We've got an integrator fitting out a take-out robot on one injection press, and they need a modular vacuum suction gripper frame for the end of the arm. It picks one big curved moulding out of the tool, then puts it down level. There are eight smooth places to hold it: four about 25 mm across and four about 40 mm, spread over roughly 340 x 360 mm and sloping up to 35° in different directions. The site will change mouldings, including to a flat panel, so their fitter must be able to reset it with hand tools and no newly made parts. Settings mustn't creep over two shifts a day.

Rated load is 4.8 kg held level and lifted at up to 4 m/s², and 1.9 kg held upright at the mould and moved at 1 g, both with a safety factor of 2. Tell me what's left at 4.8 kg in a 1 g stop. The tool itself should stay under 4.5 kg. Set for this moulding it has to go into the open press within 650 x 550 mm, and 210 mm from the wrist face to the furthest point, hoses included. The wrist is ISO 9409-1-50-4-M6. The robot brings two vacuum hoses with G1/8 male ends at -60 kPa; ejector, valve and vacuum switch are already on the arm, so nothing electrical on the tool. Mouldings come out at about 60 °C and get painted later, so no silicone.

We'd build about 50 a year. It's a mid-priced product: sensible, not stripped to the bone. We're a small machining and assembly shop, so there's no money for dies or moulds, and one fitter builds each tool at a bench. The finished tool has to go onto the wrist in the cell without being taken apart.

## Design

**How much suction eight places give**

I start with the load, because it decides how many cups I need. Level at 4 m/s², 4.8 kg asks 4.8 × (9.81 + 4) = 66 N, or 133 N with the factor of 2. Upright at 1 g, 1.9 kg asks 1.9 × 19.62 = 37 N across the cups, or 75 N with the factor.

A 20 mm bellows cup fits the narrow places and a 32 mm one the broad places. They are sold with 11 N and 27 N at -60 kPa. Four large cups alone give 108 N, which is too little, so all eight places are used: 4 × 11 + 4 × 27 = 152 N. Leaning with the moulding, each cup counts by the cosine of its tilt, and 134 N remains along the lift. But those pulls also leave 32 N sideways, and balancing it at a friction of 0.5 leaves at most about 111 N of lift. That misses the 133. Across the cups, the same friction gives 76 N, a hair over the 75 and on an assumed value, so that isn't shown.

The cups are nitrile, since silicone is ruled out and 60 °C doesn't call for it. Two and a half folds take up small errors in height and angle.

No cup can pull on its arm harder than the vacuum holds it. So in carrying, the frame sees at most 27 N at a large cup and 11 N at a small one, plus about half of that sideways.

**A frame that can be moved**

A drilled plate is the obvious frame. Covering 340 × 360 mm in 8 mm aluminium, it weighs 2.6 kg before any arm is on it, and its holes fix the places. Slotted profile lets everything slide. One 50 × 25 spine, 425 long, carries three 25 × 25 crossbars of 310, 425 and 440. Together they weigh 1.35 kg. A 40 mm profile, with its section scaled up, would bring that to about 3.5 kg and break the mass limit.

Strength doesn't call for more. A large cup sits 160 mm beyond the rear bar's nearest bolt: 27 × 160 / 1,350 mm³ is about 3 MPa, and 6063-T6 yields at about 170. Two separate rails instead of the wide spine would need six crossing plates, not three.

Each crossing is an eight-sided plate, 6 thick. Four M5 screws go down into the spine, 18 mm either side of the bar's middle, so their 10 mm washers clear the bar by 0.5. Two bolts go up into the bar, beside the spine. Keys 6 wide and 1.2 high stand in the slots and keep the bar square. The lips are 2.5 thick and the slot nuts' ribs rise 0.9, so 0.4 stays free and the nuts clamp on the lips, not on the keys. Slackening one set of screws frees the bar along the spine; slackening the other frees it across.

**Pointing each cup**

A ball joint would point a cup with one screw, but that one screw also lets go of every direction at once. I separate the motions. A long bracket slides along and across the bar, a round shaft slides and turns in it, and a head tilts on top.

The small brackets lie on the bars and the large ones hang under them. Large arms and cups are taller. With upright cups, the small lips can stand 65 to 101 mm over the bars, and the large ones 52 to 91 from below. On top of the bars, the large ones would stand at 87 to 126. Hanging them gives a common band of 26 mm for a flat panel instead of 14.

Bracket slots give 55 mm of reach on the small size and 65 on the large. The shafts are 14 and 20 mm, in slit H7 bores. At 1.5 N m the large M5 clamp bolt gives about 1.5 kN, and 2 × 0.15 × 1,500 = 450 N of axial grip against a 27 N pull. At the elbow, an M4 screw at 1.2 N m also gives 1.5 kN. On the 14 mm trunnion that holds about 2 × 0.15 × 1,500 × 0.007 = 3.1 N m, while 13.5 N across a lip 57 mm away asks 0.8. These sums leave out the jaws' stiffness and leverage, so I want them tested.

The shafts are bored hollow, which saves about 0.14 kg over the eight arms.

**Vacuum through the pivot**

A tube at the cup's neck would be dragged round with every tilt. Instead the trunnion is hollow: a swivel elbow screws into its end, and its drilling meets the cup port inside the head. Head and trunnion are one piece, so the pivot needs no seal.

Polyurethane tube, 6 × 4, forms a left and a right circuit, each with two small and two large cups. Six of the eight cup tubes run partly in the bars' slots, with free loops at all the arms and a spare turn in each rear feed. If one circuit fails, at most about 50 N of lift is left once the sideways pull is balanced, less than the 66 that the load asks, and off centre. The split doesn't make a lost circuit safe. So the tool isn't released for carrying until the robot works inside a closed guard that stops a falling moulding, with its gate locked until the moulding is set down; if the cell has no such lock, that's an added cost for the integrator.

**Getting onto the wrist**

The wrist's four M6 screws lie 17.7 mm either side of the middle, straight under the 50 mm spine. A one-piece mount would have to go on before the spine. So a 20 mm flange stays on the wrist, and a 10 mm adapter plate stays on the frame. They meet on a 32 mm pilot and a 6 mm dowel. Four M5 screws go in from the cups' side, 46 mm out, clear of the spine and behind the middle bar. The hoses screw into the flange's ends, and two O-rings seal the vacuum passages at the joint.

**Making and buying**

Fifty tools a year pay for no tooling. Spine and bars are sawn from stock 6063-T6 profile. Plates, flange and brackets are milled from 6061-T6. Arms and heads are turned first, for shaft and trunnion, then milled. That asks for round fits, flat faces and straight slits. The steel bridging plates under the bracket screws are laser-cut. Cups, fittings, nuts, caps, ties and screws are bought.

**Building and resetting**

The adapter plate goes on the spine first, then the crossbar nuts and the supply tubes. Each bar gets its nuts and crossing plate on the bench and is set on the spine. Brackets follow, then the arms with head, elbow and cup already fitted. Caps, tubes and ties come last. Screws get medium thread lock. In the cell the flange goes on the wrist, and the whole frame onto the flange.

**Check against the brief**

- 4.8 kg level at 4 m/s²: missed on rated pulls, at most 111 N against 133, with the load centred among the cups; less vacuum lowers it further. It needs cups with at least about a fifth more pull that still fit the places, or a lower load, which the buyer would have to agree to. That centre lies about 40 mm behind the wrist axis.
- 4.8 kg in a 1 g stop: 94 N, so a factor of about 1.2 is left at best.
- 1.9 kg upright at 1 g: to be tested. On paper it's 76 N against 75, but that rests on a friction of 0.5 and leaves out any peeling by a deep moulding. Before release the friction must be measured on a warm moulding and the peeling worked out.
- Eight places over 340 × 360 mm: met as set, the lips' middles span about 335 × 360.
- Slopes to 35°: met. Every head tilts at least 97° each way, the two outer rear ones only once their arms are turned off the bar. The middle right arm must be raised before it can turn all the way round.
- Tool under 4.5 kg: met by estimate, 4.0 kg; to be weighed.
- 650 × 550 mm: met, about 560 × 490 with tube loops.
- 210 mm from the wrist face: met, 178 as set and 184 with a small arm drawn fully up.
- Wrist, hoses, no electrics: met.
- 60 °C and no silicone: met. Cups and O-rings are nitrile, good for about 70 °C in steady use, and the push-in fittings are ordered free of silicone, since their seals and grease could spoil the paint too.
- Onto the wrist in one piece: met as set for this moulding.
- Reset with hand tools and no made parts: to be tested. Hand tools do it and no piece has to be made, with three nuisances. Slackened screws need fresh thread lock. Some cable ties must be cut and renewed, among them the rear spine tie when the rear bar comes more than 20 mm forward. And if the middle bar is set back more than about 6 mm it covers two flange screws, so it must be clamped after mounting. What's open is whether the tubes still reach with several settings at their ends at once.
- No creep over two shifts: to be tested. Every setting holds by friction alone.
- Mid price: not costed. Stock profile and bought fittings help; the many small milled pieces are where the money goes.

design.py (build123d, millimetres) builds the pieces and their assembly, and ends with product, the parts list, where each made piece names the folder of its shop programs. Its other words: bodies: what moves as one, the first standing still; joins: how the copies of a body hold; joints: a tree, each at 0 in the pose drawn; stops: copies that meet at the end of a range; cables: drawn only; order: each copy with the way it comes from, and how far; show: about six seconds of the product at work; stands: false if it is held, hung or bolted down; mounted: what a wall, door or bench holds; part_of: the larger machine; carries: the load of its use; yearly: how many are made in a year; spec: the ratings, loads, sizes and flows of such a product; drives: what moves each axis; tools: tool points with their payload; tolerances: datums, sizes and fits that matter, by piece. Part 1 of 2:

FILE: design.py
"""Modular vacuum gripper frame: a spine, three crossbars and eight hand-set elbow arms with bellows cups, lying cups up."""
import math
from types import SimpleNamespace as Sizes

from build123d import *


# Slotted profile, slot 6
PROFILE, PROFILE_R = 25, 1.5
SLOT, SLOT_LEAD = 6.2, 0.5
LIP, SLOT_ROOM, SLOT_FLOOR, SLOT_DEEP = 2.5, 11.6, 5, 8.7
CORE_HOLE, CORNER_HOLE, CORNER_AT, PROFILE_WALL, DIE_R = 4.2, 3.6, 9, 1.5, 0.4
SPINE_W, SPINE_FRONT = 2 * PROFILE, -200
SPINE_L = 425
CAP_T, CAP_EDGE = 3, 0.5
PEG_L, PEG_TIGHT, TAB_W, TAB_T, TAB_L = 10, 0.1, 5.6, 3, 4
KEY_W, KEY_H, KEY_EDGE = 6, 1.2, 0.3  # keys that stand in a slot's mouth, clear of the slot nuts' ribs, and square a plate to the profile

# Robot flange, to ISO 9409-1-50-4-M6, and adapter plate. The flange stays on the wrist; the frame is screwed to it from the cups' side
ADAPTER_W, ADAPTER_L, ADAPTER_T, ADAPTER_R, ADAPTER_EDGE = 110, 120, 10, 3, 1
ADAPTER_SCREW_Y, ADAPTER_GRIP, ADAPTER_KEY_L = 52, 4.7, 94
FLANGE_Y, FLANGE_L, FLANGE_T = 14, 76, 20  # as wide as the plate, so that nothing overhangs its ports
ISO_PCD, ISO_SPIGOT, ISO_RECESS, ISO_DEEP, ISO_HOLE, ISO_SINK, ISO_SINK_DEEP = 50, 31.5, 64, 4, 6.6, 11, 7
PILOT, PILOT_H, PILOT_DEEP = 32, 2.5, 3
DOWEL, DOWEL_L, DOWEL_TIGHT, DOWEL_SLOT, DOWEL_DEEP, SET_BACK = 6, 24, 0.02, (6.06, 8), 5.5, 0.5
FLANGE_SCREW_PITCH, FLANGE_SCREW_L, WRIST_SCREW_L = (92, 34), 20, 16  # beside the spine, behind the middle bar
INLET_X, INLET_BORE, SUPPLY_Z = 39, 4, FLANGE_T / 2
ORING, ORING_CORD, GROOVE_W, GROOVE_DEEP = 12, 1.5, 2.2, 1.15
GROOVE_CORE = 12.4  # the O-ring is stretched over it, and stays in when the frame is taken off

# Threads: major diameter, pitch, tap drill, clearance hole
M4 = Sizes(d=4, pitch=0.7, drill=3.3, clear=4.5, washer=0.8)
M5 = Sizes(d=5, pitch=0.8, drill=4.2, clear=5.5, washer=1, sink=10)
M6 = Sizes(d=6, pitch=1)
G18 = Sizes(d=9.73, pitch=0.907, drill=8.8)  # G1/8, ISO 228
G14 = Sizes(d=13.16, pitch=1.337, drill=11.8)  # G1/4, ISO 228
PORT_TAP, PORT_DRILL = 8, 19  # supply ports, G1/8
FIT, LEAD_IN = 0.04, 0.5  # a fit's clearance comes off the shaft

# Cross plate
CROSS_W, CROSS_L, CROSS_T, CROSS_CORNER, CROSS_R = 78, 50, 6, 19, 3
CROSS_DOWN_Y, CROSS_UP_X = 18, 32
BAR_KEY_L, SPINE_KEY_L, SPINE_KEY_Y = 56, 3, 23
FRAME_SCREW_L, CROSS_SCREW_L = 12, 14

# Heights, over the tips of the wrist screws
FLANGE_Z = WRIST_SCREW_L + ISO_SINK_DEEP - FLANGE_T
SPINE_Z = FLANGE_Z + FLANGE_T + ADAPTER_T + PROFILE / 2
CROSS_Z = SPINE_Z + PROFILE / 2
BAR_Z = CROSS_Z + CROSS_T + PROFILE / 2

# Crossbars: place along the spine and sawn length
FRONT = Sizes(name="Front bar", y=-175, length=310)
MIDDLE = Sizes(name="Middle bar", y=-26, length=425)
REAR = Sizes(name="Rear bar", y=190, length=440)
BARS = (FRONT, MIDDLE, REAR)

# The two sizes of bracket, arm, head, nipple and cup
SMALL = Sizes(
    name="Small", side=1,  # its brackets lie on the bars
    width=20, thick=8, tail=82, bolt_y=11.5, bolt_l=20, screw=M4, screw_l=16, slots=10, slot_from=20, travel=55, bridge_w=10, bridge_t=2,
    shaft=14, shaft_l=45, root=1.2, lug_r=8.5, lug_t=8, foot=16, pinch_z=9, pinch_l=16,
    head_w=17, head_top=10, head_flat=13, tube_hex=10, hex=13, hex_h=6,
    cup=20, cup_h=23, fold=6.5, waist=11, neck=11, crest=0.7, pull=11,  # pull: N at -60 kPa, as sold
    shaft_bore=10, trunnion=10, tube_port=M5, tube_thread=4, tube_tap=6, way=4.2, orifice=2.5,  # inside arm and head
    cup_port=G18, stub=7, relief=(8.4, 1.5), spigot=5, barb=6.2, barb_l=2, suction=2.5, neck_l=4.5, tight=0.8, skin=1.6,  # inside nipple and cup
)
LARGE = Sizes(
    name="Large", side=-1,  # its brackets hang under the bars
    width=25, thick=10, tail=98, bolt_y=14.5, bolt_l=25, screw=M5, screw_l=20, slots=12.5, slot_from=25, travel=65, bridge_w=12, bridge_t=3,
    shaft=20, shaft_l=50, root=1.5, lug_r=12, lug_t=9, foot=19, pinch_z=13, pinch_l=20,
    head_w=23, head_top=14, head_flat=18, tube_hex=13, hex=17, hex_h=4.5,
    cup=32, cup_h=37.5, fold=10, waist=21, neck=18, crest=1.2, pull=27,
    shaft_bore=14, trunnion=14, tube_port=G18, tube_thread=6, tube_tap=8, way=5, orifice=4,  # inside arm and head
    cup_port=G14, stub=9, relief=(11.3, 2), spigot=8, barb=9.4, barb_l=3, suction=4, neck_l=7, tight=1.2, skin=2,  # inside nipple and cup
)
TAIL_R, BRACKET_EDGE, BRACKET_SLIT, BRIDGE_R = 4, 0.6, 1.5, 1.5
HEAD_GAP, HEAD_EDGE, LUG_SLIT, HEEL_R, END_PLAY = 1, 1.2, 1, 3, 0.3
SEAL_T, TRUNNION_EDGE, LIP_T = 1, 0.3, 0.25
NUT_W, NUT_T, NUT_BEVEL, NUT_RIB_W, NUT_RIB, NUT_END = 10.6, 5, 1.8, 5.9, 0.9, 4.5
SLOT_NUT_L, SLOT_NUT_END, SLOT_NUT_BALL = 17, 6, 3

# How each arm is set: x on its bar, reach from the bar's middle, pivot over the bar's top,
# bearing of the lug, tilt of the cup, and swivel of the tube's elbow
ARMS = [Sizes(name=name, size=size, bar=bar, x=x, reach=reach, height=height, turn=turn, tilt=tilt, swivel=swivel) for name, size, bar, x, reach, height, turn, tilt, swivel in (
    ("front left", SMALL, FRONT, -119, 26, 45, 156, 29, 15),
    ("front right", SMALL, FRONT, 119, 26, 44, 31, -30, 163),
    ("inner left", SMALL, REAR, -42, 35, 55, 83, -35, 208),
    ("inner right", SMALL, REAR, 42, 35, 55, 88, 23, -42),
    ("middle left", LARGE, MIDDLE, -185, 31, 26, 294, -19, 157),
    ("middle right", LARGE, MIDDLE, 185, 31, 23, 247, 31, -35),
    ("rear left", LARGE, REAR, -192, 35, 28, 114, 29, 17),
    ("rear right", LARGE, REAR, 192, 35, 28, 60, -30, 165),
)]

# How far each setting goes from where it stands, until two pieces meet. Along the profiles the whole free slot
# can be used once the cable ties are moved; the ranges given end at the nearest tie or cap
BAR_TRAVEL = {"Front bar": ((-0.5, 44), (-12, 8)), "Middle bar": ((-10, 25), (-101, 21)), "Rear bar": ((-59, 9.5), (-32, 55))}  # along the spine, across it
ARM_TRAVEL = {  # along the bar; down the shaft; tilt from upright
    "front left": ((-1, 57), 20.5, (-108, 108)),
    "front right": ((-53, 1), 19.5, (-108, 108)),
    "inner left": ((-41, 21), 30.5, (-108, 108)),
    "inner right": ((-21, 18), 30.5, (-108, 108)),
    "middle left": ((-1.5, 23.5), 31.5, (-100, 108)),
    "middle right": ((-28.5, 1.5), 28.5, (-108, 97)),
    "rear left": ((-13, 10.5), 10.5, (-108, 108)),
    "rear right": ((-23.5, 1.5), 10.5, (-108, 108)),
}
SWING_OUT = {"rear left": 156, "rear right": -150}  # these two are turned off their bar before they can tilt all the way
LIFT_FIRST = ("middle right",)  # its tube passes over the bar once the shaft is drawn up

# Tube 6 x 4 and its push-in fittings
TUBE, TUBE_BORE, TUBE_PLAY = 6, 4, 0.2
FITTING_D, FITTING_REACH, FITTING_INSERT, COLLAR_T, SLEEVE_D, SLEEVE_L = 10.5, 19, 13, 3, 7.8, 4
ELBOW_HEX_H, ELBOW_AXIS, ELBOW_PIN, ELBOW_PIN_L = 5.5, 12.5, 6, 3
MARKER_D, MARKER_L, MARKER_AT, MARKER_TIE_AT = 8.5, 10, 26, 34
RUN_X, RUN_Z = SPINE_W / 2 + FITTING_D / 2, SPINE_Z + 3.5  # the tubes along the spine
BRANCH_Y, Y_PITCH = -94, 11.5
SUPPLY_Y, SUPPLY_RISE = (60, 44), (-10, 45)  # the left and right supply tees, and how steeply their branches point
INLET_TURNS = (180, -15)  # how the inlet elbows are swivelled
LINKS = {name: y - BRANCH_Y - 2 * (FITTING_REACH - FITTING_INSERT) for name, y in zip(("Left link tube", "Right link tube"), SUPPLY_Y)}  # cut lengths
REAR_TEES, REAR_TEE_UP, REAR_TEE_DROP, TEE_TIE_AT = (-45, 35), 4, 40, 9
REAR_TEE_OFF = 7  # tees and tubes stand off the bar, so that a straight key passes behind them to the cross plate's screws
MOUNT_L, MOUNT_FOOT, MOUNT_PIN = 6, 2.5, 1.4

# Cable ties: strap width and thickness, head length, width and height
TIE, SMALL_TIE = (3.6, 1.2, (6, 6, 4.5)), (2.5, 1, (4.5, 4.5, 3.5))
FLAT_TIES = ((FRONT, -49), (MIDDLE, -147), (MIDDLE, -62), (MIDDLE, 142), (REAR, 154))
BOWED_TIES = ((FRONT, -133), (FRONT, 53), (FRONT, 133), (MIDDLE, -201), (MIDDLE, 201), (REAR, -167), (REAR, -96), (REAR, 208))
WIDE_TIES, WIDE_TIE_OUT = ((REAR, 73),), 8  # the tube leaves the tee through it, this far before the bar
SPINE_TIES = ((-63, 0), (104, 180))  # y, turn
TWIN_TIE_PLAY = 1  # the ties round two tubes are left this wide of them, so that each tube slides through when a bar or an arm is reset
# Free loops of the tubes: from each cup to its bar or tee, from the bars to the Y pieces, and from the tees to the inlets
CUP_LOOPS = {
    "front left": [(-170, -189, 136), (-174, -192, 129), (-191, -185, 99), (-185, -185, 80), (-156, -191, 74), (-152, -191, 75)],
    "front right": [(178, -189, 153), (189, -209, 135), (180, -208, 110), (164, -197, 90), (147, -191, 78)],
    "inner left": [(9, 248, 109), (11, 246, 105), (33, 177, 105), (7, 157, 90)],
    "inner right": [(7, 254, 108), (3, 252, 102), (-13, 237, 89), (-17, 167, 98)],
    "middle left": [(-219, -104, 131), (-246, -81, 107), (-230, -55, 84)],
    "middle right": [(222, -107, 76), (244, -94, 67), (245, -64, 70), (223, -47, 76)],
    "rear left": [(-288, 168, 108), (-299, 185, 51), (-247, 183, 51), (-210, 167, 67)],
    "rear right": [(255, 135, 125), (254, 127, 111), (251, 127, 104), (233, 155, 85), (227, 167, 80)],
}
BAR_LOOPS = {
    "front left": [(-27, -197, 74), (-23, -211, 67), (-29, -222, 49), (-51, -185, 15)],
    "front right": [(18, -208, 76), (4, -219, 60), (2, -213, 31), (17, -181, 18)],
    "middle left": [(-31, -48, 78), (-5, -119, 102), (-2, -139, 99), (-13, -159, 80), (-36, -148, 62), (-37, -140, 58)],
    "middle right": [(22, -55, 79), (-5, -117, 96), (-3, -127, 94), (12, -143, 76), (29, -128, 58)],
    "rear left": [(-96, REAR.y - PROFILE / 2, BAR_Z)],
    "rear right": [(WIDE_TIES[0][1], REAR.y - PROFILE / 2 - WIDE_TIE_OUT, BAR_Z + REAR_TEE_UP)],
}
SUPPLY_LOOPS = ([(-90, 30, 42), (-78, 17, 44), (-66, 14, 45)], [(78, 15, 91), (82, 8, 86), (64, 7, 46)])
# Each feed of the rear bar has one turn of spare tube: the left one under the spine, past the rear spine tie, the right one beside it, before the tie
FEED_LOOPS = ([], [(30, 78, 48), (39, 98, 28), (59, 85, 9), (69, 61, 22), (63, 58, 41), (44, 73, 55)])  # from the supply tee to the tie
REAR_RUNS = ([(-27, 132, 31), (3, 123, 10), (3, 91, 17), (-24, 85, 29), (-35, 96, 35), (-38, 132, 48)], [(33, 137, 59)])  # from the tie to the rear tee, the left one's turn
SLOT_RUNS = {  # x, and how far the tube's middle lies inside the bar's front face
    "front left": [(-133, 0), (-105, 3), (-49, 3)], "front right": [(133, 0), (108, 3), (78, 3), (53, 0)],
    "middle left": [(-201, 0), (-175, 3), (-62, 3)], "middle right": [(201, 0), (175, 3), (80, 3)],
    "rear left": [(-167, 0), (-132, 3)], "rear right": [(208, 0), (182, 3), (115, 3)],
}
LABEL_L, LABEL_W, LABEL_T, LABEL_Y = 49, 30, 0.2, 39

UP, DOWN = (Align.CENTER, Align.CENTER, Align.MIN), (Align.CENTER, Align.CENTER, Align.MAX)
FLIP = Rot(180, 0, 0)
SPINE_SCREWS = [(x, y) for y in (-1, 1) for x in (-PROFILE / 2, PROFILE / 2)]


def mirrored(half):
    """A closed outline from its right half."""
    return [*half, *[(-x, y) for x, y in reversed(half)]]


def past(thread, depth):
    """The tap goes this deep for a screw that goes in to depth, and the drill for the tap."""
    return math.ceil(2 * (depth + 1.5 * thread.pitch)) / 2


# Frame

def profile_section(cells):
    """Section of the slotted profile, one or two cells wide."""
    top, middles = PROFILE / 2, [(k - (cells - 1) / 2) * PROFILE for k in range(cells)]
    floor, bevel = top - SLOT_DEEP, (SLOT_ROOM - SLOT_FLOOR) / 2
    slot = mirrored([(SLOT_FLOOR / 2, floor), (SLOT_ROOM / 2, floor + bevel), (SLOT_ROOM / 2, top - LIP), (SLOT / 2, top - LIP), (SLOT / 2, top - SLOT_LEAD), (SLOT / 2 + SLOT_LEAD, top)])
    with BuildSketch() as section:
        Rectangle(cells * PROFILE, PROFILE)
        with Locations(*[Location((x, 0), a) for x in middles for a in (0, 180)], Location((middles[0], 0), 90), Location((middles[-1], 0), -90)):
            Polygon(*slot, align=None, mode=Mode.SUBTRACT)
        if cells == 2:  # the chamber between the two cells
            side = top - SLOT_ROOM / 2 - PROFILE_WALL
            quarter = [(SLOT_DEEP, SLOT_FLOOR / 2), (side, SLOT_FLOOR / 2 + SLOT_DEEP - side), (side, top - LIP)]
            Polygon(*mirrored([*[(x, -y) for x, y in reversed(quarter)], *quarter]), align=None, mode=Mode.SUBTRACT)
        fillet([v for v in section.vertices() if abs(v.X) < cells * top - 1 and abs(v.Y) < top - 1], DIE_R)
        fillet([v for v in section.vertices() if abs(v.X) > cells * top - 1 and abs(v.Y) > top - 1], PROFILE_R)
        with Locations(*[(x, 0) for x in middles]):
            Circle(CORE_HOLE / 2, mode=Mode.SUBTRACT)
        with GridLocations(2 * (middles[-1] + CORNER_AT), 2 * CORNER_AT, 2, 2):
            Circle(CORNER_HOLE / 2, mode=Mode.SUBTRACT)
    return section.sketch


def profile(cells, length):
    section = profile_section(cells)
    with BuildPart() as bar:
        extrude(section, amount=length / 2, both=True)
    return bar.part


def make_spine():
    return profile(2, SPINE_L)


def make_front_bar():
    return profile(1, FRONT.length)


def make_middle_bar():
    return profile(1, MIDDLE.length)


def make_rear_bar():
    return profile(1, REAR.length)


def key(width, length):
    """Stands on z = 0, with a lead-in round its top."""
    with BuildPart() as part:
        Box(width, length, KEY_H, align=UP)
        chamfer(part.edges().group_by(Axis.Z)[-1], KEY_EDGE)
    return part.part


def make_cross_plate():
    """Keyed into the bar's slot above and one of the spine's below, so that the bar slides both ways and stays square."""
    bar_key, spine_key = key(BAR_KEY_L, KEY_W), key(KEY_W, SPINE_KEY_L)
    with BuildPart() as plate:
        with BuildSketch() as outline:
            Rectangle(CROSS_W, CROSS_L)
            chamfer(outline.vertices(), CROSS_CORNER)
            fillet(outline.vertices(), CROSS_R)
        extrude(amount=CROSS_T)
        with Locations((0, 0, CROSS_T)):
            add(bar_key)
        with Locations(*[Pos(PROFILE / 2, k * SPINE_KEY_Y) * FLIP for k in (-1, 1)]):
            add(spine_key)
        with GridLocations(PROFILE, 2 * CROSS_DOWN_Y, 2, 2):  # down into the spine
            Hole(M5.clear / 2)
        with GridLocations(2 * CROSS_UP_X, 0, 2, 1):  # up into the bar
            Hole(M5.clear / 2)
    return plate.part


def make_adapter_plate():
    spine_key = key(KEY_W, ADAPTER_KEY_L)
    with BuildPart() as plate:
        with BuildSketch():
            RectangleRounded(ADAPTER_W, ADAPTER_L, ADAPTER_R)
        extrude(amount=ADAPTER_T)
        chamfer(plate.faces().sort_by(Axis.Z)[-1].edges(), ADAPTER_EDGE)
        with Locations((PROFILE / 2, 0, ADAPTER_T)):
            add(spine_key)
        with Locations((0, FLANGE_Y)):
            Cylinder(PILOT / 2, PILOT_DEEP, align=UP, mode=Mode.SUBTRACT)
        chamfer(plate.faces().sort_by(Axis.Z)[0].inner_wires()[0].edges(), LEAD_IN)
        with BuildSketch():  # the dowel clocks it
            with Locations((0, FLANGE_Y + ISO_PCD / 2)):
                SlotOverall(DOWEL_SLOT[1], DOWEL_SLOT[0], rotation=90)
        extrude(amount=DOWEL_DEEP, mode=Mode.SUBTRACT)
        with Locations(Plane.YX):
            with GridLocations(2 * ADAPTER_SCREW_Y, PROFILE, 2, 2):
                CounterBoreHole(M5.clear / 2, M5.sink / 2, ADAPTER_T - ADAPTER_GRIP)
        with Locations((0, FLANGE_Y)):
            with GridLocations(*FLANGE_SCREW_PITCH, 2, 2):
                Hole(M5.clear / 2)
            with PolarLocations(INLET_X, 2):
                Hole(G18.d / 2)
    return plate.part


FLANGE_TAP = past(M5, FLANGE_SCREW_L - ADAPTER_T)


def make_robot_flange():
    """Takes the wrist, ISO 9409-1-50-4-M6, from below, and leads the robot's two vacuum hoses up to the adapter plate."""
    with BuildPart() as flange:
        with BuildSketch():
            RectangleRounded(ADAPTER_W, FLANGE_L, ADAPTER_R)
        extrude(amount=FLANGE_T)
        Cylinder((PILOT - FIT) / 2, FLANGE_T + PILOT_H, align=UP)
        chamfer(flange.edges().group_by(Axis.Z)[-1], LEAD_IN)
        Cylinder(ISO_RECESS / 2, ISO_DEEP, align=UP, mode=Mode.SUBTRACT)
        with Locations((0, 0, SET_BACK)):
            Cylinder((ISO_SPIGOT - FIT) / 2, ISO_DEEP, align=UP)
        chamfer(flange.edges().filter_by(GeomType.CIRCLE).filter_by_position(Axis.Z, SET_BACK, SET_BACK), LEAD_IN)
        with Locations((0, 0, FLANGE_T)):
            with PolarLocations(ISO_PCD / 2, 4, 45):
                CounterBoreHole(ISO_HOLE / 2, ISO_SINK / 2, ISO_SINK_DEEP)
            with Locations((0, ISO_PCD / 2)):
                Hole((DOWEL - DOWEL_TIGHT) / 2)
            with GridLocations(*FLANGE_SCREW_PITCH, 2, 2):
                Hole(M5.d / 2, FLANGE_TAP)
                Hole(M5.drill / 2, past(M5, FLANGE_TAP))
        with BuildSketch(Plane.XY.offset(FLANGE_T)):
            with PolarLocations(INLET_X, 2):
                Circle(GROOVE_CORE / 2 + GROOVE_W)
                Circle(GROOVE_CORE / 2, mode=Mode.SUBTRACT)
        extrude(amount=-GROOVE_DEEP, mode=Mode.SUBTRACT)
        for side in (-1, 1):
            with Locations((side * INLET_X, 0, SUPPLY_Z)):
                Cylinder(INLET_BORE / 2, FLANGE_T, align=UP, mode=Mode.SUBTRACT)
            with Locations(Plane((side * ADAPTER_W / 2, 0, SUPPLY_Z), z_dir=(side, 0, 0))):
                Cylinder(G18.d / 2, PORT_TAP, align=DOWN, mode=Mode.SUBTRACT)
                Cylinder(G18.drill / 2, PORT_DRILL, align=DOWN, mode=Mode.SUBTRACT)
    return flange.part


# Brackets

def bracket(s):
    """The bore stands on the origin, the tail runs to -y. The bolt comes from -x and draws the slit nose shut."""
    with BuildPart() as part:
        with Locations((0, -s.tail)):
            Box(s.width, s.tail + s.bolt_y + s.thick, s.thick, align=(Align.CENTER, Align.MIN, Align.CENTER))
        fillet(part.edges().filter_by(Axis.Z).group_by(Axis.Y)[0], TAIL_R)
        chamfer(part.faces().filter_by(Plane.XY).edges(), BRACKET_EDGE)
        with BuildSketch(Plane.YZ):  # round nose
            with Locations((s.bolt_y, 0)):
                Rectangle(2 * s.thick, 2 * s.thick, align=(Align.MIN, Align.CENTER))
                Circle(s.thick / 2, mode=Mode.SUBTRACT)
        extrude(amount=s.width, both=True, mode=Mode.SUBTRACT)
        Hole(s.shaft / 2)
        chamfer(part.edges(Select.LAST).filter_by(GeomType.CIRCLE), LEAD_IN)
        with BuildSketch():
            with Locations((0, -s.slot_from - s.travel / 2)):
                with GridLocations(s.slots, 0, 2, 1):
                    SlotCenterToCenter(s.travel, s.screw.clear, rotation=90)
            Rectangle(BRACKET_SLIT, s.bolt_y + s.thick, align=(Align.CENTER, Align.MIN))
        extrude(amount=s.thick, both=True, mode=Mode.SUBTRACT)
        with Locations(Plane.YZ.shift_origin((0, s.bolt_y, 0))):
            Cylinder(s.screw.d / 2, s.width, align=UP, mode=Mode.SUBTRACT)
            Cylinder(s.screw.clear / 2, s.width, align=DOWN, mode=Mode.SUBTRACT)
    return part.part


def make_small_bracket():
    return bracket(SMALL)


def make_large_bracket():
    return bracket(LARGE)


def bridging_plate(s):
    with BuildPart() as plate:
        with BuildSketch():
            RectangleRounded(s.width, s.bridge_w, BRIDGE_R)
        extrude(amount=s.bridge_t)
        with GridLocations(s.slots, 0, 2, 1):
            Hole(s.screw.clear / 2)
    return plate.part


def make_small_bridging_plate():
    return bridging_plate(SMALL)


def make_large_bridging_plate():
    return bridging_plate(LARGE)


# Elbow arms

def arm(s):
    """The pivot lies along x through the origin, the shaft hangs below it, and the split lug stands beside it."""
    face, seat = s.head_w / 2, s.lug_r + HEAD_GAP
    with BuildPart() as part:
        with BuildSketch(Plane.XY.offset(-s.foot)):  # foot
            Circle(s.lug_r)
            Rectangle(face + s.lug_t, 2 * s.lug_r, align=(Align.MIN, Align.CENTER))
        extrude(amount=s.foot - seat)
        with BuildSketch(Plane.YZ.offset(face)):  # lug
            Circle(s.lug_r)
            Rectangle(2 * s.lug_r, s.foot, align=(Align.CENTER, Align.MAX))
        extrude(amount=s.lug_t)
        fillet(part.edges().filter_by(Axis.Y).group_by(Axis.Z)[0].sort_by(Axis.X)[-1], HEEL_R)  # the foot's upper blends are milled square
        with Locations((0, 0, -s.foot)):
            Cylinder((s.shaft - FIT) / 2, s.shaft_l, align=DOWN)
        fillet(part.edges(Select.LAST).filter_by(GeomType.CIRCLE).sort_by(Axis.Z)[-1], s.root)
        chamfer(part.edges().group_by(Axis.Z)[0], 2 * LEAD_IN)
        Hole(s.shaft_bore / 2)
        with Locations(Plane.YZ):
            Hole(s.trunnion / 2)
        chamfer(part.edges(Select.LAST).filter_by(GeomType.CIRCLE).group_by(Axis.X)[0], LEAD_IN)  # on the side that the head comes from
        with Locations((face, 0, 0)):  # one slit opens the bore, the other frees the jaw from the foot
            Box(s.lug_t + 1, LUG_SLIT, s.foot, align=(Align.MIN, Align.CENTER, Align.MAX), mode=Mode.SUBTRACT)
        with Locations((face, -LUG_SLIT / 2, 0)):
            Box(LUG_SLIT, s.lug_r + 1, s.foot + s.root, align=(Align.MAX, Align.MIN, Align.MAX), mode=Mode.SUBTRACT)
        with Locations(Plane((face + s.lug_t / 2, 0, -s.pinch_z), z_dir=(0, 1, 0))):
            Cylinder(M4.clear / 2, s.lug_r, align=UP, mode=Mode.SUBTRACT)
            Cylinder(M4.d / 2, s.lug_r, align=DOWN, mode=Mode.SUBTRACT)
    return part.part


def make_small_arm():
    return arm(SMALL)


def make_large_arm():
    return arm(LARGE)


def trunnion_end(s):
    return s.head_w / 2 + s.lug_t + END_PLAY


def head_flank(s):
    """Where the flank from the cup's seat runs into the head's round back."""
    corner = Vector(s.head_flat / 2, s.head_top)
    angle = math.atan2(corner.Y, corner.X) - math.acos(s.lug_r / corner.length)
    return s.lug_r * math.cos(angle), s.lug_r * math.sin(angle)


def head(s):
    """Turns about x on its hollow trunnion; the vacuum goes in at the trunnion's end and out at the cup's seat."""
    with BuildPart() as part:
        with BuildSketch(Plane.YZ):
            Circle(s.lug_r)
            Polygon(*mirrored([head_flank(s), (s.head_flat / 2, s.head_top)]), align=None)
        extrude(amount=s.head_w / 2, both=True)
        chamfer(part.faces().sort_by(Axis.X)[0].edges(), HEAD_EDGE)
        with Locations(Plane.YZ):
            Cylinder((s.trunnion - FIT) / 2, trunnion_end(s), align=UP)
        chamfer(part.faces().sort_by(Axis.X)[-1].edges(), TRUNNION_EDGE)
        with Locations((0, 0, s.head_top)):
            Cylinder(s.cup_port.d / 2, past(s.cup_port, s.stub - SEAL_T), align=DOWN, mode=Mode.SUBTRACT)
            Cylinder(s.cup_port.drill / 2, s.head_top, align=DOWN, mode=Mode.SUBTRACT)
        with Locations(Plane.YZ.offset(trunnion_end(s))):
            Cylinder(s.tube_port.d / 2, s.tube_tap, align=DOWN, mode=Mode.SUBTRACT)
            Cylinder(s.tube_port.drill / 2, past(s.tube_port, s.tube_tap), align=DOWN, mode=Mode.SUBTRACT)
            Cylinder(s.way / 2, trunnion_end(s), align=DOWN, mode=Mode.SUBTRACT)
    return part.part


def make_small_head():
    return head(SMALL)


def make_large_head():
    return head(LARGE)


# Bought parts

def nipple(s):
    """Comes with the cup. The hexagon's underside lies on z = 0, the thread below it, the barbed spigot above."""
    tip, (neck, relief) = s.hex_h + s.neck_l, s.relief
    lead = (s.cup_port.d - neck) / 2
    with BuildPart() as part:
        with BuildSketch(Plane.XZ):
            Polygon((s.suction / 2, -s.stub), (neck / 2, -s.stub), (s.cup_port.d / 2, lead - s.stub), (s.cup_port.d / 2, -relief), (neck / 2, -relief), (neck / 2, 0),
                    (s.spigot / 2, s.hex_h), (s.spigot / 2, tip), (s.barb / 2, tip), (s.barb / 2, tip + LEAD_IN), ((s.spigot - s.tight) / 2, tip + s.barb_l), (s.suction / 2, tip + s.barb_l), align=None)
        revolve(axis=Axis.Z)
        with BuildSketch():
            RegularPolygon(s.hex / 2, 6, major_radius=False)
            Circle(s.suction / 2, mode=Mode.SUBTRACT)
        extrude(amount=s.hex_h)
    return part.part


def make_small_nipple():
    return nipple(SMALL)


def make_large_nipple():
    return nipple(LARGE)


def cup_outline(s):
    """Radii and heights of the bellows, from the neck up to the lip, which thins toward its rim: outside, then inside."""
    folds = [((s.waist if k % 2 else s.cup + 2 * s.crest) / 2, s.cup_h - k * s.fold / 2) for k in (4, 3, 2, 1)]
    shoulder, bore = s.cup_h - 2.55 * s.fold, (s.spigot - s.tight) / 2
    outside = [(s.neck / 2, 0), (s.neck / 2, shoulder), *folds, (s.cup / 2, s.cup_h - LIP_T), (s.cup / 2, s.cup_h)]
    inside = [(bore, 0), (bore, s.neck_l), (s.neck / 2 - s.skin, s.neck_l), (s.neck / 2 - s.skin, shoulder), *[(r - s.skin, z) for r, z in folds], (s.cup / 2 - LIP_T, s.cup_h)]
    return outside, inside


def suction_cup(s):
    """Two and a half folds, which give way on the work; the neck stands on z = 0 and is stretched over the nipple's barb."""
    outside, inside = cup_outline(s)
    with BuildPart() as cup:
        with BuildSketch(Plane.XZ) as wall:
            Polygon(*outside, *reversed(inside), align=None)
            fillet([v for v in wall.vertices() if s.neck_l + 1 < v.Y < s.cup_h - 2 * LIP_T], s.crest)
        revolve(axis=Axis.Z)
    return cup.part


def make_small_suction_cup():
    return suction_cup(SMALL)


def make_large_suction_cup():
    return suction_cup(LARGE)


def cap_screw(thread, length):
    """ISO 4762"""
    across, socket = {4: (7, 3), 5: (8.5, 4), 6: (10, 5)}[thread.d]
    with BuildPart() as screw:
        Cylinder(across / 2, thread.d, align=UP)
        chamfer(screw.edges().group_by(Axis.Z)[-1], thread.d / 10)
        Cylinder(thread.d / 2, length, align=DOWN)
        chamfer(screw.edges().group_by(Axis.Z)[0], 0.12 * thread.d)
        with BuildSketch(Plane.XY.offset(thread.d)):
            RegularPolygon(socket / 2, 6, major_radius=False)
        extrude(amount=-0.55 * thread.d, mode=Mode.SUBTRACT)
    return screw.part


def button_screw(length):
    """ISO 7380, M5"""
    across, high, rim, crown, socket = 9.5, 2.75, 0.4, 3.8, 3
    with BuildPart() as screw:
        with BuildSketch(Plane.XZ):
            with BuildLine():
                side = Polyline((crown / 2, high), (0, high), (0, 0), (across / 2, 0), (across / 2, rim))
                RadiusArc(side @ 0, side @ 1, M5.d)
            make_face()
        revolve(axis=Axis.Z)
        Cylinder(M5.d / 2, length, align=DOWN)
        chamfer(screw.edges().group_by(Axis.Z)[0], 0.12 * M5.d)
        with BuildSketch(Plane.XY.offset(high)):
            RegularPolygon(socket / 2, 6, major_radius=False)
        extrude(amount=-0.6 * high, mode=Mode.SUBTRACT)
    return screw.part


def hexagon_bolt(thread, length):
    """ISO 4017"""
    with BuildPart() as bolt:
        with BuildSketch():
            RegularPolygon((thread.d + 3) / 2, 6, major_radius=False)
        extrude(amount=0.7 * thread.d)
        Cylinder(thread.d / 2, length, align=DOWN)
        chamfer(bolt.edges().group_by(Axis.Z)[0], 0.12 * thread.d)
    return bolt.part


def ring(bore, outside, thick):
    with BuildPart() as part:
        Cylinder(outside / 2, thick, align=UP)
        Hole(bore / 2)
    return part.part


def end_cap(cells):
    """Seats on z = 0. Pegs press into the core holes; a single peg is kept from turning by tabs in two slots."""
    with BuildPart() as cap:
        with BuildSketch():
            RectangleRounded(cells * PROFILE, PROFILE, PROFILE_R)
        extrude(amount=CAP_T)
        chamfer(cap.faces().sort_by(Axis.Z)[-1].edges(), CAP_EDGE)
        with GridLocations(PROFILE, 0, cells, 1):
            Cylinder((CORE_HOLE + PEG_TIGHT) / 2, PEG_L, align=DOWN)
        chamfer(cap.edges().group_by(Axis.Z)[0], LEAD_IN)
        if cells == 1:
            with GridLocations(0, PROFILE - 2 * SLOT_LEAD - TAB_T, 1, 2):
                Box(TAB_W, TAB_T, TAB_L, align=DOWN)
    return cap.part


def make_bar_cap():
    return end_cap(1)


def make_spine_cap():
    return end_cap(2)


def make_dowel():
    with BuildPart() as pin:
        Cylinder(DOWEL / 2, DOWEL_L, align=UP)
        chamfer(pin.edges().filter_by(GeomType.CIRCLE), LEAD_IN)
    return pin.part


def make_o_ring():
    with BuildPart() as seal:
        Torus((ORING + ORING_CORD) / 2, ORING_CORD / 2)
    return seal.part


NUT_SECTION = mirrored([(NUT_W / 2 - NUT_BEVEL, -NUT_T), (NUT_W / 2, NUT_BEVEL - NUT_T), (NUT_W / 2, 0), (NUT_RIB_W / 2, 0), (NUT_RIB_W / 2, NUT_RIB)])


def sprung_nut(start, length, ball_x, thread, holes):
    """Lies along x; its shoulders bear on the slot's lips at z = 0, and a sprung ball on the slot's floor keeps it in place."""
    with BuildPart() as nut:
        with BuildSketch(Plane.YZ.offset(start)):
            Polygon(*NUT_SECTION, align=None)
        extrude(amount=length)
        with Locations((ball_x, 0, LIP - SLOT_DEEP + SLOT_NUT_BALL / 2)):
            Sphere(SLOT_NUT_BALL / 2)
        with Locations(*[(x, 0) for x in holes]):
            Hole(thread.d / 2)
    return nut.part


def make_slot_nut():
    return sprung_nut(-SLOT_NUT_END, SLOT_NUT_L, SLOT_NUT_L - SLOT_NUT_END - SLOT_NUT_BALL, M5, [0])


def channel_nut(s):
    """The gripper kits' nut for twin-slot brackets: two threads, with the ball between them."""
    return sprung_nut(-s.slots / 2 - NUT_END, s.slots + 2 * NUT_END, 0, s.screw, [-s.slots / 2, s.slots / 2])


def make_small_channel_nut():
    return channel_nut(SMALL)


def make_large_channel_nut():
    return channel_nut(LARGE)


def make_label():
    with BuildPart() as label:
        with BuildSketch():
            RectangleRounded(LABEL_L, LABEL_W, PROFILE_R)
        extrude(amount=LABEL_T)
    return label.part


# Mouths of the push-in fittings: z points out of the collar's end
ELBOW_MOUTH = Location((FITTING_REACH, 0, ELBOW_AXIS), (0, 90, 0))
TEE_MOUTHS = [Rot(0, a, 0) * Pos(0, 0, FITTING_REACH) for a in (-90, 90, 0)]
Y_MOUTHS = [Pos(0, 0, FITTING_REACH), *[Pos(x, 0, -FITTING_REACH) * Rot(0, 180, 0) for x in (-Y_PITCH / 2, Y_PITCH / 2)]]
BARREL_L = FITTING_REACH - COLLAR_T


def sockets(mouths):
    """The room that the tubes and the collars' sleeves take in a fitting's body."""
    with BuildPart() as room:
        with Locations(*mouths):
            Cylinder(TUBE / 2, FITTING_INSERT, align=DOWN)
            Cylinder(SLEEVE_D / 2, COLLAR_T + SLEEVE_L, align=DOWN)
    return room.part


def make_collar():
    with BuildPart() as collar:
        Cylinder(FITTING_D / 2 - TUBE_PLAY, COLLAR_T, align=DOWN)
        chamfer(collar.edges().group_by(Axis.Z)[-1], LEAD_IN)
        Cylinder(SLEEVE_D / 2, COLLAR_T + SLEEVE_L, align=DOWN)
        Hole((TUBE + TUBE_PLAY) / 2)
    return collar.part


def elbow_stud(s):
    with BuildPart() as stud:
        with BuildSketch():
            RegularPolygon(s.tube_hex / 2, 6, major_radius=False)
        extrude(amount=ELBOW_HEX_H)
        Cylinder(s.tube_port.d / 2, s.tube_thread, align=DOWN)
        chamfer(stud.edges().group_by(Axis.Z)[0], LEAD_IN)
        Cylinder(ELBOW_PIN / 2, ELBOW_HEX_H + ELBOW_PIN_L, align=UP)  # the body swivels on this
        Hole(s.orifice / 2)
    return stud.part


def make_elbow_body():
    room = sockets([ELBOW_MOUTH])
    with BuildPart() as body:
        with Locations((0, 0, ELBOW_HEX_H)):
            Cylinder(FITTING_D / 2 - LEAD_IN, ELBOW_AXIS - ELBOW_HEX_H, align=UP)
        with Locations(ELBOW_MOUTH * Pos(0, 0, -COLLAR_T)):
            Cylinder(FITTING_D / 2, BARREL_L + FITTING_D / 2, align=DOWN)
        fillet(body.faces().sort_by(Axis.X)[0].edges(), FITTING_D / 5)
        with Locations((0, 0, ELBOW_HEX_H)):
            Cylinder(ELBOW_PIN / 2, ELBOW_PIN_L, align=UP, mode=Mode.SUBTRACT)
            Cylinder(TUBE_BORE / 2 - TUBE_PLAY, ELBOW_AXIS - ELBOW_HEX_H, align=UP, mode=Mode.SUBTRACT)
        with Locations(ELBOW_MOUTH):
            Cylinder(TUBE_BORE / 2, FITTING_REACH + TUBE_BORE / 2, align=DOWN, mode=Mode.SUBTRACT)
        add(room, mode=Mode.SUBTRACT)
    return body.part


def make_tee():
    room = sockets(TEE_MOUTHS)
    with BuildPart() as tee:
        Cylinder(FITTING_D / 2, 2 * BARREL_L, rotation=(0, 90, 0))
        Cylinder(FITTING_D / 2 - TUBE_PLAY, BARREL_L, align=UP)
        Cylinder(TUBE_BORE / 2, 2 * BARREL_L, rotation=(0, 90, 0), mode=Mode.SUBTRACT)
        Cylinder(TUBE_BORE / 2 - TUBE_PLAY, BARREL_L, align=UP, mode=Mode.SUBTRACT)
        add(room, mode=Mode.SUBTRACT)
    return tee.part


def make_y_piece():
    room, fork = sockets(Y_MOUTHS), FITTING_REACH - FITTING_INSERT
    with BuildPart() as part:
        with BuildSketch(Plane.XY.offset(TUBE_BORE)):
            SlotCenterToCenter(Y_PITCH, FITTING_D)
        extrude(amount=-BARREL_L - TUBE_BORE)
        fillet(part.edges().group_by(Axis.Z)[-1], FITTING_D / 5)
        Cylinder(FITTING_D / 2 - TUBE_PLAY, BARREL_L, align=UP)
        with BuildSketch(Plane.XY.offset(-fork)):
            SlotCenterToCenter(Y_PITCH, TUBE_BORE)
        extrude(amount=fork, mode=Mode.SUBTRACT)
        Cylinder(TUBE_BORE / 2, BARREL_L, align=UP, mode=Mode.SUBTRACT)
        add(room, mode=Mode.SUBTRACT)
    return part.part


def cable_tie(bundle, head_at, sizes):
    """A strap drawn tight round the circles (x, y, radius) of its bundle, with its tail cut off at the head."""
    wide, thick, head_size = sizes
    corners = [Vector(x, y) for x, y, _ in bundle]
    with BuildPart() as tie:
        with BuildSketch():
            for extra, mode in ((thick, Mode.ADD), (0, Mode.SUBTRACT)):
                with BuildSketch(mode=mode):
                    for (x, y, r), (u, v, q), a, b in zip(bundle, bundle[1:] + bundle[:1], corners, corners[1:] + corners[:1]):
                        with Locations((x, y)):
                            Circle(r + extra)
                        if a != b:
                            out = (b - a).normalized().rotate(Axis.Z, -math.degrees(math.acos((r - q) / (b - a).length)))
                            Polygon(sum(corners, Vector()) / len(corners), a, a + out * (r + extra), b + out * (q + extra), b, align=None)
        extrude(amount=wide / 2, both=True)
        with BuildSketch():
            with Locations(head_at):
                RectangleRounded(head_size[0], head_size[2], thick, align=(Align.CENTER, Align.MIN))
        extrude(amount=head_size[1] / 2, both=True)
    return tie.part


def corners_of(width):
    x, y = width / 2 - PROFILE_R, PROFILE / 2 - PROFILE_R
    return [(x, -y, PROFILE_R), (x, y, PROFILE_R), (-x, y, PROFILE_R), (-x, -y, PROFILE_R)]


def make_flat_tie():
    return cable_tie(corners_of(PROFILE), (PROFILE / 2, PROFILE / 2), TIE)


def tie_over_tube(out, up):
    a, b, c, d = corners_of(PROFILE)
    return cable_tie([a, b, c, (-PROFILE / 2 - out, up, (TUBE + TUBE_PLAY) / 2), d], (PROFILE / 2, PROFILE / 2), TIE)


def make_bowed_tie():
    return tie_over_tube(0, 0)


def make_wide_tie():
    return tie_over_tube(WIDE_TIE_OUT, REAR_TEE_UP)


def make_spine_tie():
    (a, b, c, d), r = corners_of(SPINE_W), TUBE / 2
    return cable_tie([a, (RUN_X, RUN_Z - SPINE_Z, r), b, c, (-RUN_X, RUN_Z - SPINE_Z, r), d], (SPINE_W / 2, PROFILE / 2), TIE)


def make_tee_tie():
    middle = -REAR_TEE_OFF - FITTING_D / 2
    return cable_tie([(middle, REAR_TEE_UP, FITTING_D / 2), (0, 0, MOUNT_PIN / 2)], Pos(middle, REAR_TEE_UP) * Rot(0, 0, 140) * Pos(0, FITTING_D / 2), SMALL_TIE)


def make_tie_mount():
    """Clips into a slot whose face is x = 0; the strap goes round the pin between its cheeks."""
    with BuildPart() as mount:
        with Locations((LIP, 0, 0)):
            Box(MOUNT_FOOT, NUT_W, MOUNT_L, align=(Align.MIN, Align.CENTER, Align.CENTER))
            with Locations(*[(0, 0, k * (MOUNT_L - MOUNT_PIN) / 2) for k in (-1, 1)]):
                Box(LIP, SLOT, MOUNT_PIN, align=(Align.MAX, Align.CENTER, Align.CENTER))
        with Locations(*[(0, 0, k * (MOUNT_L - MOUNT_PIN) / 2) for k in (-1, 1)]):
            Box(REAR_TEE_OFF, NUT_W, MOUNT_PIN, align=(Align.MAX, Align.CENTER, Align.CENTER))
        Cylinder(MOUNT_PIN / 2, MOUNT_L)
    return mount.part


def make_marker_tie():
    return cable_tie([(0, 0, TUBE / 2)], (0, TUBE / 2), SMALL_TIE)


def make_twin_tie():
    return cable_tie([(0, k * TUBE / 2, TUBE / 2 + TWIN_TIE_PLAY) for k in (-1, 1)], (0, TUBE + TWIN_TIE_PLAY), SMALL_TIE)


# Places

ALONG_X, ALONG_Y = Location(Plane.YZ), Location(Plane.XZ)
SPINE_AT = Pos(0, SPINE_FRONT + SPINE_L / 2, SPINE_Z) * ALONG_Y
for b in BARS:
    b.at = Pos(0, b.y, BAR_Z) * ALONG_X
    b.down = [Pos(x, b.y + y * CROSS_DOWN_Y, CROSS_Z) * Rot(0, 0, -90 * y) for x, y in SPINE_SCREWS]  # on the spine's top
    b.up = [Pos(x * CROSS_UP_X, b.y, BAR_Z - PROFILE / 2) * Rot(0, 0, 90 + 90 * x) * FLIP for x in (-1, 1)]  # on the bar's underside
ADAPTER_SCREWS = [Pos(x, y * ADAPTER_SCREW_Y, SPINE_Z - PROFILE / 2) * Rot(0, 0, -90 * y) * FLIP for x, y in SPINE_SCREWS]
FLANGE_AT = Pos(0, FLANGE_Y, FLANGE_Z)
NUT_SEATS = ADAPTER_SCREWS + [place for b in BARS for place in b.down + b.up]
CROSS_SCREWS, CROSS_BOLTS = [place * Pos(0, 0, CROSS_T) for b in BARS for place in b.down], [place * Pos(0, 0, CROSS_T) for b in BARS for place in b.up]

for a in ARMS:
    s = a.size
    a.seat = Pos(a.x, a.bar.y, BAR_Z) * (Location() if s.side > 0 else FLIP) * Pos(0, 0, PROFILE / 2)  # on the bar's face
    a.bracket = a.seat * Pos(0, a.reach, s.thick / 2)
    a.bolt = a.bracket * Pos(-s.width / 2, s.bolt_y, 0) * Rot(0, -90, 0)
    a.pivot = Pos(a.x, a.bar.y + s.side * a.reach, BAR_Z + PROFILE / 2 + a.height) * Rot(0, 0, a.turn)
    a.pinch = a.pivot * Pos(s.head_w / 2 + s.lug_t / 2, s.lug_r, -s.pinch_z) * Rot(-90, 0, 0)
    a.head = a.pivot * Rot(a.tilt, 0, 0)
    a.nipple = a.head * Pos(0, 0, s.head_top + SEAL_T)
    a.cup = a.nipple * Pos(0, 0, s.hex_h)
    a.elbow = a.pivot * Pos(trunnion_end(s), 0, 0) * Rot(a.swivel, 0, 0) * ALONG_X
    a.mouth = a.elbow * ELBOW_MOUTH
SMALL.arms, LARGE.arms = ([a for a in ARMS if a.size is s] for s in (SMALL, LARGE))

INLETS = [FLANGE_AT * Pos(side * INLET_X, 0, FLANGE_T + ADAPTER_T) * Rot(0, 0, turn) for side, turn in zip((-1, 1), INLET_TURNS)]
TEES = [*[Pos(side * RUN_X, y, RUN_Z) * Rot(0, side * (90 - rise), 0) * Rot(0, 0, 90) for side, y, rise in zip((-1, 1), SUPPLY_Y, SUPPLY_RISE)],
        *[REAR.at * Pos(-PROFILE / 2 - REAR_TEE_OFF - FITTING_D / 2, REAR_TEE_UP, x) * ALONG_X.inverse() * Rot(90 + REAR_TEE_DROP, 0, 0) for x in REAR_TEES]]
MOUNTS = [REAR.at * Pos(-PROFILE / 2, 0, x + TEE_TIE_AT) for x in REAR_TEES]
Y_PIECES = [Pos(side * RUN_X, BRANCH_Y, RUN_Z) * Rot(-90, 0, 0) * Rot(0, 0, -90) for side in (-1, 1)]


def across(left, right, k):
    """The place of a tie round two tubes, at the k-th point of their loops."""
    a, b = Vector(left[k]), Vector(right[k])
    along = (Vector(left[k + 1]) - a).normalized() + (Vector(right[k + 1]) - b).normalized()
    return Location(Plane((a + b) / 2, x_dir=(b - a).cross(along), z_dir=(b - a).cross(along).cross(b - a)))


TWIN_TIES = [across(BAR_LOOPS["middle left"], BAR_LOOPS["middle right"], 1), across(CUP_LOOPS["inner left"], CUP_LOOPS["inner right"], 0)]
MARKED = [*[a.mouth for a in ARMS], *[tee * TEE_MOUTHS[2] * Rot(0, 0, turn) for tee, turn in zip(TEES, (0, 180))]]

if __name__ == "__main__":
    bar_cap, spine_cap, cross_plate, slot_nut = make_bar_cap(), make_spine_cap(), make_cross_plate(), make_slot_nut()
    frame_screw, o_ring, collar, elbow_body, tee, y_piece = cap_screw(M5, FRAME_SCREW_L), make_o_ring(), make_collar(), make_elbow_body(), make_tee(), make_y_piece()
    flat_tie, bowed_tie, spine_tie, marker_tie, twin_tie = make_flat_tie(), make_bowed_tie(), make_spine_tie(), make_marker_tie(), make_twin_tie()
    marker, flange_screw, wrist_screw = ring(TUBE, MARKER_D, MARKER_L), cap_screw(M5, FLANGE_SCREW_L), cap_screw(M6, WRIST_SCREW_L)
    left_link, right_link = (ring(TUBE_BORE, TUBE, length) for length in LINKS.values())
    tie_mount, tee_tie = make_tie_mount(), make_tee_tie()
    cross_screw, cross_bolt = button_screw(CROSS_SCREW_L), hexagon_bolt(M5, CROSS_SCREW_L)
    small, large = (Sizes(
        bracket=bracket(s), bridge=bridging_plate(s), nut=channel_nut(s), arm=arm(s), head=head(s), nipple=nipple(s), cup=suction_cup(s),
        screw=cap_screw(s.screw, s.screw_l), bolt=hexagon_bolt(s.screw, s.bolt_l), washer=ring(s.screw.d + 0.3, s.screw.d + 5, s.screw.washer),
        pinch=cap_screw(M4, s.pinch_l), seal=ring(s.cup_port.d + 0.1, s.hex, SEAL_T), stud=elbow_stud(s)) for s in (SMALL, LARGE))
    assembly = Compound(children=[
        SPINE_AT * make_spine(),  # Spine-1
        *[SPINE_AT * turn * Pos(0, 0, SPINE_L / 2) * spine_cap for turn in (Location(), FLIP)],  # Spine cap
        Pos(0, LABEL_Y, CROSS_Z) * make_label(),  # Type label-1
        Pos(0, 0, FLANGE_Z + FLANGE_T) * make_adapter_plate(),  # Adapter plate-1
        FLANGE_AT * make_robot_flange(),  # Robot flange-1
        FLANGE_AT * Pos(0, ISO_PCD / 2, SET_BACK) * make_dowel(),  # Dowel-1
        *[FLANGE_AT * Pos(side * INLET_X, 0, FLANGE_T - GROOVE_DEEP / 2) * o_ring for side in (-1, 1)],  # O-ring
        *[FLANGE_AT * place * Pos(0, 0, FLANGE_T - ISO_SINK_DEEP) * wrist_screw for place in PolarLocations(ISO_PCD / 2, 4, 45)],  # Wrist screw
        *[FLANGE_AT * place * Pos(0, 0, FLANGE_T + ADAPTER_T) * flange_screw for place in GridLocations(*FLANGE_SCREW_PITCH, 2, 2)],  # Flange screw
        *[place * Pos(0, 0, ADAPTER_GRIP) * frame_screw for place in ADAPTER_SCREWS],  # Adapter screw
        *[place * large.washer for place in CROSS_SCREWS + CROSS_BOLTS],  # Cross washer
        *[place * Pos(0, 0, M5.washer) * cross_screw for place in CROSS_SCREWS],  # Cross screw
        *[place * Pos(0, 0, M5.washer) * cross_bolt for place in CROSS_BOLTS],  # Cross bolt
        *[place * Pos(0, 0, -LIP) * slot_nut for place in NUT_SEATS],  # Slot nut
        *[Pos(0, b.y, CROSS_Z) * cross_plate for b in BARS],  # Cross plate
        FRONT.at * make_front_bar(),  # Front bar-1
        MIDDLE.at * make_middle_bar(),  # Middle bar-1
        REAR.at * make_rear_bar(),  # Rear bar-1
        *[b.at * turn * Pos(0, 0, b.length / 2) * bar_cap for b in BARS for turn in (FLIP, Location())],  # Bar cap
        *[a.seat * Pos(0, 0, -LIP) * small.nut for a in SMALL.arms],  # Small channel nut
        *[a.seat * Pos(0, 0, -LIP) * large.nut for a in LARGE.arms],  # Large channel nut
        *[a.bracket * small.bracket for a in SMALL.arms],  # Small bracket
        *[a.bracket * large.bracket for a in LARGE.arms],  # Large bracket
        *[a.seat * Pos(0, 0, SMALL.thick) * small.bridge for a in SMALL.arms],  # Small bridging plate
        *[a.seat * Pos(0, 0, LARGE.thick) * large.bridge for a in LARGE.arms],  # Large bridging plate
        *[a.seat * Pos(k * SMALL.slots / 2, 0, SMALL.thick + SMALL.bridge_t) * small.screw for a in SMALL.arms for k in (-1, 1)],  # Small bracket screw
        *[a.seat * Pos(k * LARGE.slots / 2, 0, LARGE.thick + LARGE.bridge_t) * large.screw for a in LARGE.arms for k in (-1, 1)],  # Large bracket screw
        *[a.bolt * small.washer for a in SMALL.arms],  # Small washer
        *[a.bolt * large.washer for a in LARGE.arms],  # Large washer
        *[a.bolt * Pos(0, 0, M4.washer) * small.bolt for a in SMALL.arms],  # Small clamp bolt
        *[a.bolt * Pos(0, 0, M5.washer) * large.bolt for a in LARGE.arms],  # Large clamp bolt
        *[a.pivot * small.arm for a in SMALL.arms],  # Small arm
        *[a.pivot * large.arm for a in LARGE.arms],  # Large arm
        *[a.pinch * small.pinch for a in SMALL.arms],  # Small pinch screw
        *[a.pinch * large.pinch for a in LARGE.arms],  # Large pinch screw
        *[a.head * small.head for a in SMALL.arms],  # Small head
        *[a.head * large.head for a in LARGE.arms],  # Large head
        *[a.nipple * Pos(0, 0, -SEAL_T) * small.seal for a in SMALL.arms],  # Small sealing washer
        *[a.nipple * Pos(0, 0, -SEAL_T) * large.seal for a in LARGE.arms],  # Large sealing washer
        *[a.nipple * small.nipple for a in SMALL.arms],  # Small nipple
        *[a.nipple * large.nipple for a in LARGE.arms],  # Large nipple
        *[a.cup * small.cup for a in SMALL.arms],  # Small suction cup
        *[a.cup * large.cup for a in LARGE.arms],  # Large suction cup
        *[a.elbow * small.stud for a in SMALL.arms],  # Small elbow stud
        *[a.elbow * elbow_body for a in SMALL.arms],  # Small elbow body
        *[a.mouth * collar for a in SMALL.arms],  # Small elbow collar
        *[place * large.stud for place in [a.elbow for a in LARGE.arms] + INLETS],  # Large elbow stud
        *[place * elbow_body for place in [a.elbow for a in LARGE.arms] + INLETS],  # Large elbow body
        *[place * ELBOW_MOUTH * collar for place in [a.elbow for a in LARGE.arms] + INLETS],  # Large elbow collar
        *[place * tee for place in TEES],  # Tee
        *[place * mouth * collar for place in TEES for mouth in TEE_MOUTHS],  # Tee collar
        *[place * y_piece for place in Y_PIECES],  # Y piece
        *[place * mouth * collar for place in Y_PIECES for mouth in Y_MOUTHS],  # Y collar

        Y_PIECES[0] * Y_MOUTHS[0] * Pos(0, 0, -FITTING_INSERT) * left_link,  # Left link tube-1
        Y_PIECES[1] * Y_MOUTHS[0] * Pos(0, 0, -FITTING_INSERT) * right_link,  # Right link tube-1
        *[mouth * Pos(0, 0, MARKER_AT - FITTING_REACH - MARKER_L / 2) * marker for mouth in MARKED],  # Tube marker
        *[mouth * Pos(0, 0, MARKER_TIE_AT - FITTING_REACH) * marker_tie for mouth in MARKED],  # Marker tie
        *[place * tie_mount for place in MOUNTS],  # Tie mount
        *[place * tee_tie for place in MOUNTS],  # Tee tie
        *[place * twin_tie for place in TWIN_TIES],  # Twin tie
        *[b.at * Pos(0, 0, x) * flat_tie for b, x in FLAT_TIES],  # Flat tie
        *[b.at * Pos(0, 0, x) * bowed_tie for b, x in BOWED_TIES],  # Bowed tie
        *[b.at * Pos(0, 0, x) * make_wide_tie() for b, x in WIDE_TIES],  # Wide tie
        *[Pos(0, y, SPINE_Z) * Rot(0, 0, turn) * ALONG_Y * spine_tie for y, turn in SPINE_TIES],  # Spine tie
    ])

ALUMINIUM, YELLOW = "anodised aluminium", "#d9e42a plastic"


def made(name, material, finish, **more):
    return {name: {"folder": name.lower().replace(" ", "_"), "material": material, "finish": finish, **more}}


def bought(names, what, **more):
    return {name: {"bought": what, **more} for name in names.split(", ")}


def thread(t, male, start, end):
    return {"male": male, "d": t.d, "pitch": t.pitch, "from": list(start), "to": list(end)}


def fitting(body, collar, what, grams):
    return {**bought(body, what, material="pbt", finish="#26282b plastic", grams=grams), **bought(collar, what, material="pom", finish="#f0500f plastic", grams=0.3)}


def pieces_of(s, port, cup_port, stud_grams, nut_grams, nipple_grams, cup_grams):
    n, elbow = s.name, f"push-in elbow {port}, 6 mm tube, compact, swivelling, for vacuum, silicone-free"
    cup = f"bellows suction cup {s.cup} mm, 2.5 folds, nitrile, {cup_port} male with captive seal, {s.pull} N"
    nut = f"twin T-slot nut for profile, slot 6, 2 x M{s.screw.d} at {s.slots}, with ball, steel"
    nut_threads = [thread(s.screw, False, (k * s.slots / 2, 0, NUT_RIB), (k * s.slots / 2, 0, -NUT_T)) for k in (-1, 1)]
    return {
        **made(f"{n} bracket", "aluminium 6061-T6", ALUMINIUM),
        **made(f"{n} bridging plate", "mild steel S235", "zinc steel"),
        **bought(f"{n} channel nut", nut, material="mild steel", finish="zinc steel", grams=nut_grams, threads=nut_threads),
        **made(f"{n} arm", "aluminium 6061-T6", ALUMINIUM),
        **made(f"{n} head", "aluminium 6061-T6", ALUMINIUM, threads=[thread(s.cup_port, False, (0, 0, s.head_top), (0, 0, s.head_top - past(s.cup_port, s.stub - SEAL_T)))]),
        **bought(f"{n} nipple", cup, material="aluminium", finish=ALUMINIUM, grams=nipple_grams, threads=[thread(s.cup_port, True, (0, 0, -s.relief[1]), (0, 0, -s.stub))]),
        **bought(f"{n} suction cup", cup, material="rubber NBR", finish="black rubber", grams=cup_grams),
        **bought(f"{n} bracket screw", f"ISO4762 M{s.screw.d}x{s.screw_l}", finish="zinc steel"),
        **bought(f"{n} clamp bolt", f"ISO4017 M{s.screw.d}x{s.bolt_l}", finish="zinc steel"),
        **bought(f"{n} washer", f"ISO7089 M{s.screw.d}", finish="zinc steel"),
        **bought(f"{n} pinch screw", f"ISO4762 M4x{s.pinch_l}", finish="zinc steel"),
        **bought(f"{n} sealing washer", cup, material="pa6", finish="light grey plastic", grams=0.1),
        **bought(f"{n} elbow stud", elbow, material="brass", finish="nickel", grams=stud_grams, threads=[thread(s.tube_port, True, (0, 0, 0), (0, 0, -s.tube_thread))]),
        **fitting(f"{n} elbow body", f"{n} elbow collar", elbow, 2),
    }


PIECES = {
    **{k: v for name in ("Spine", *[b.name for b in BARS]) for k, v in made(name, "aluminium 6063-T6", ALUMINIUM).items()},
    **bought("Spine cap", f"end cap for profile {SPINE_W} x {PROFILE}, slot 6, with ribbed pegs", material="PA6", finish="black plastic", grams=4.6),
    **bought("Bar cap", f"end cap for profile {PROFILE} x {PROFILE}, slot 6, with ribbed peg", material="PA6", finish="black plastic", grams=2.4),
    **{name: {"bought": f"polyurethane tube {TUBE} x {TUBE_BORE}, {length} long", "material": "TPU", "finish": YELLOW, "grams": 2.5, "tube": TUBE} for name, length in LINKS.items()},
    **made("Cross plate", "aluminium 6061-T6", ALUMINIUM),
    **made("Adapter plate", "aluminium 6061-T6", ALUMINIUM),
    **made("Robot flange", "aluminium 6061-T6", ALUMINIUM),
    **pieces_of(SMALL, "M5", "G1/8", stud_grams=4, nut_grams=7, nipple_grams=3.8, cup_grams=1.9),
    **pieces_of(LARGE, "G1/8", "G1/4", stud_grams=9, nut_grams=7.5, nipple_grams=6.7, cup_grams=6.9),
    **bought("Wrist screw", f"ISO4762 M6x{WRIST_SCREW_L}", finish="zinc steel", hosted=True),
    **bought("Flange screw", f"ISO4762 M5x{FLANGE_SCREW_L}", finish="zinc steel"),
    **bought("Adapter screw", f"ISO4762 M5x{FRAME_SCREW_L}", finish="zinc steel"),
    **bought("Cross screw", f"ISO7380 M5x{CROSS_SCREW_L}", finish="zinc steel"),
    **bought("Cross bolt", f"ISO4017 M5x{CROSS_SCREW_L}", finish="zinc steel"),  # under the bars a spanner reaches from the side
    **bought("Cross washer", "ISO7089 M5", finish="zinc steel"),
    **bought("Slot nut", "T-slot nut for profile, slot 6, M5, drop-in with ball, steel", material="mild steel", finish="zinc steel", grams=6.4, threads=[thread(M5, False, (0, 0, NUT_RIB), (0, 0, -NUT_T))]),
    **bought("Dowel", f"ISO2338 {DOWEL}x{DOWEL_L}"),
    **bought("O-ring", f"ORING {ORING}x{ORING_CORD}", material="rubber NBR", finish="black rubber", grams=0.1),
    **bought("Type label", "self-adhesive type label, polyester", material="PET", finish="white plastic", grams=0.4),
    **fitting("Tee", "Tee collar", "push-in tee, 6 mm tube, compact, for vacuum, silicone-free", 5),
    **fitting("Y piece", "Y collar", "push-in Y piece, 6 mm tube, compact, for vacuum, silicone-free", 6),
    **bought("Tube marker", "marker sleeve for 6 mm tube", material="PVC", finish="#f7a812 plastic", grams=0.4),
    **bought("Marker tie", "cable tie 2.5 x 100, nylon, 80 N", material="pa66", finish="black plastic", grams=0.1, flexible=True),
    **bought("Twin tie", "cable tie 2.5 x 160, nylon, 80 N", material="pa66", finish="black plastic", grams=0.2, flexible=True),
    **bought("Tee tie", "cable tie 2.5 x 200, nylon, 80 N", material="pa66", finish="black plastic", grams=0.2, flexible=True),
    **bought("Tie mount", "stand-off cable tie clip for profile, slot 6, nylon", material="pa66", finish="black plastic", grams=0.4),
    **bought("Flat tie", "cable tie 3.6 x 140, nylon, 180 N", material="pa66", finish="#3b3d42 plastic", grams=0.6, flexible=True),
    **bought("Bowed tie, Wide tie", "cable tie 3.6 x 200, nylon, 180 N", material="pa66", finish="#3b3d42 plastic", grams=0.6, flexible=True),
    **bought("Spine tie", "cable tie 3.6 x 300, nylon, 180 N", material="pa66", finish="#3b3d42 plastic", grams=0.9, flexible=True),
}


def copies(piece, *numbers):
    return [f"{piece}-{n}" for n in numbers]


def put(names, way, travel):
    return {"put": names, "from": list(way), "travel": travel}


def way_of(place, axis=(0, 0, 1)):
    return (place * Pos(axis)).position - place.position


BODIES, JOINTS, STOPS = {"frame": []}, [], []


def joint(name, kind, on, moves, place, axis, span, held, **more):
    JOINTS.append({"name": name, "type": kind, "on": on, "moves": moves, "at": list(place.position), "axis": list(axis), "range": span, "holds_by": held, **more})
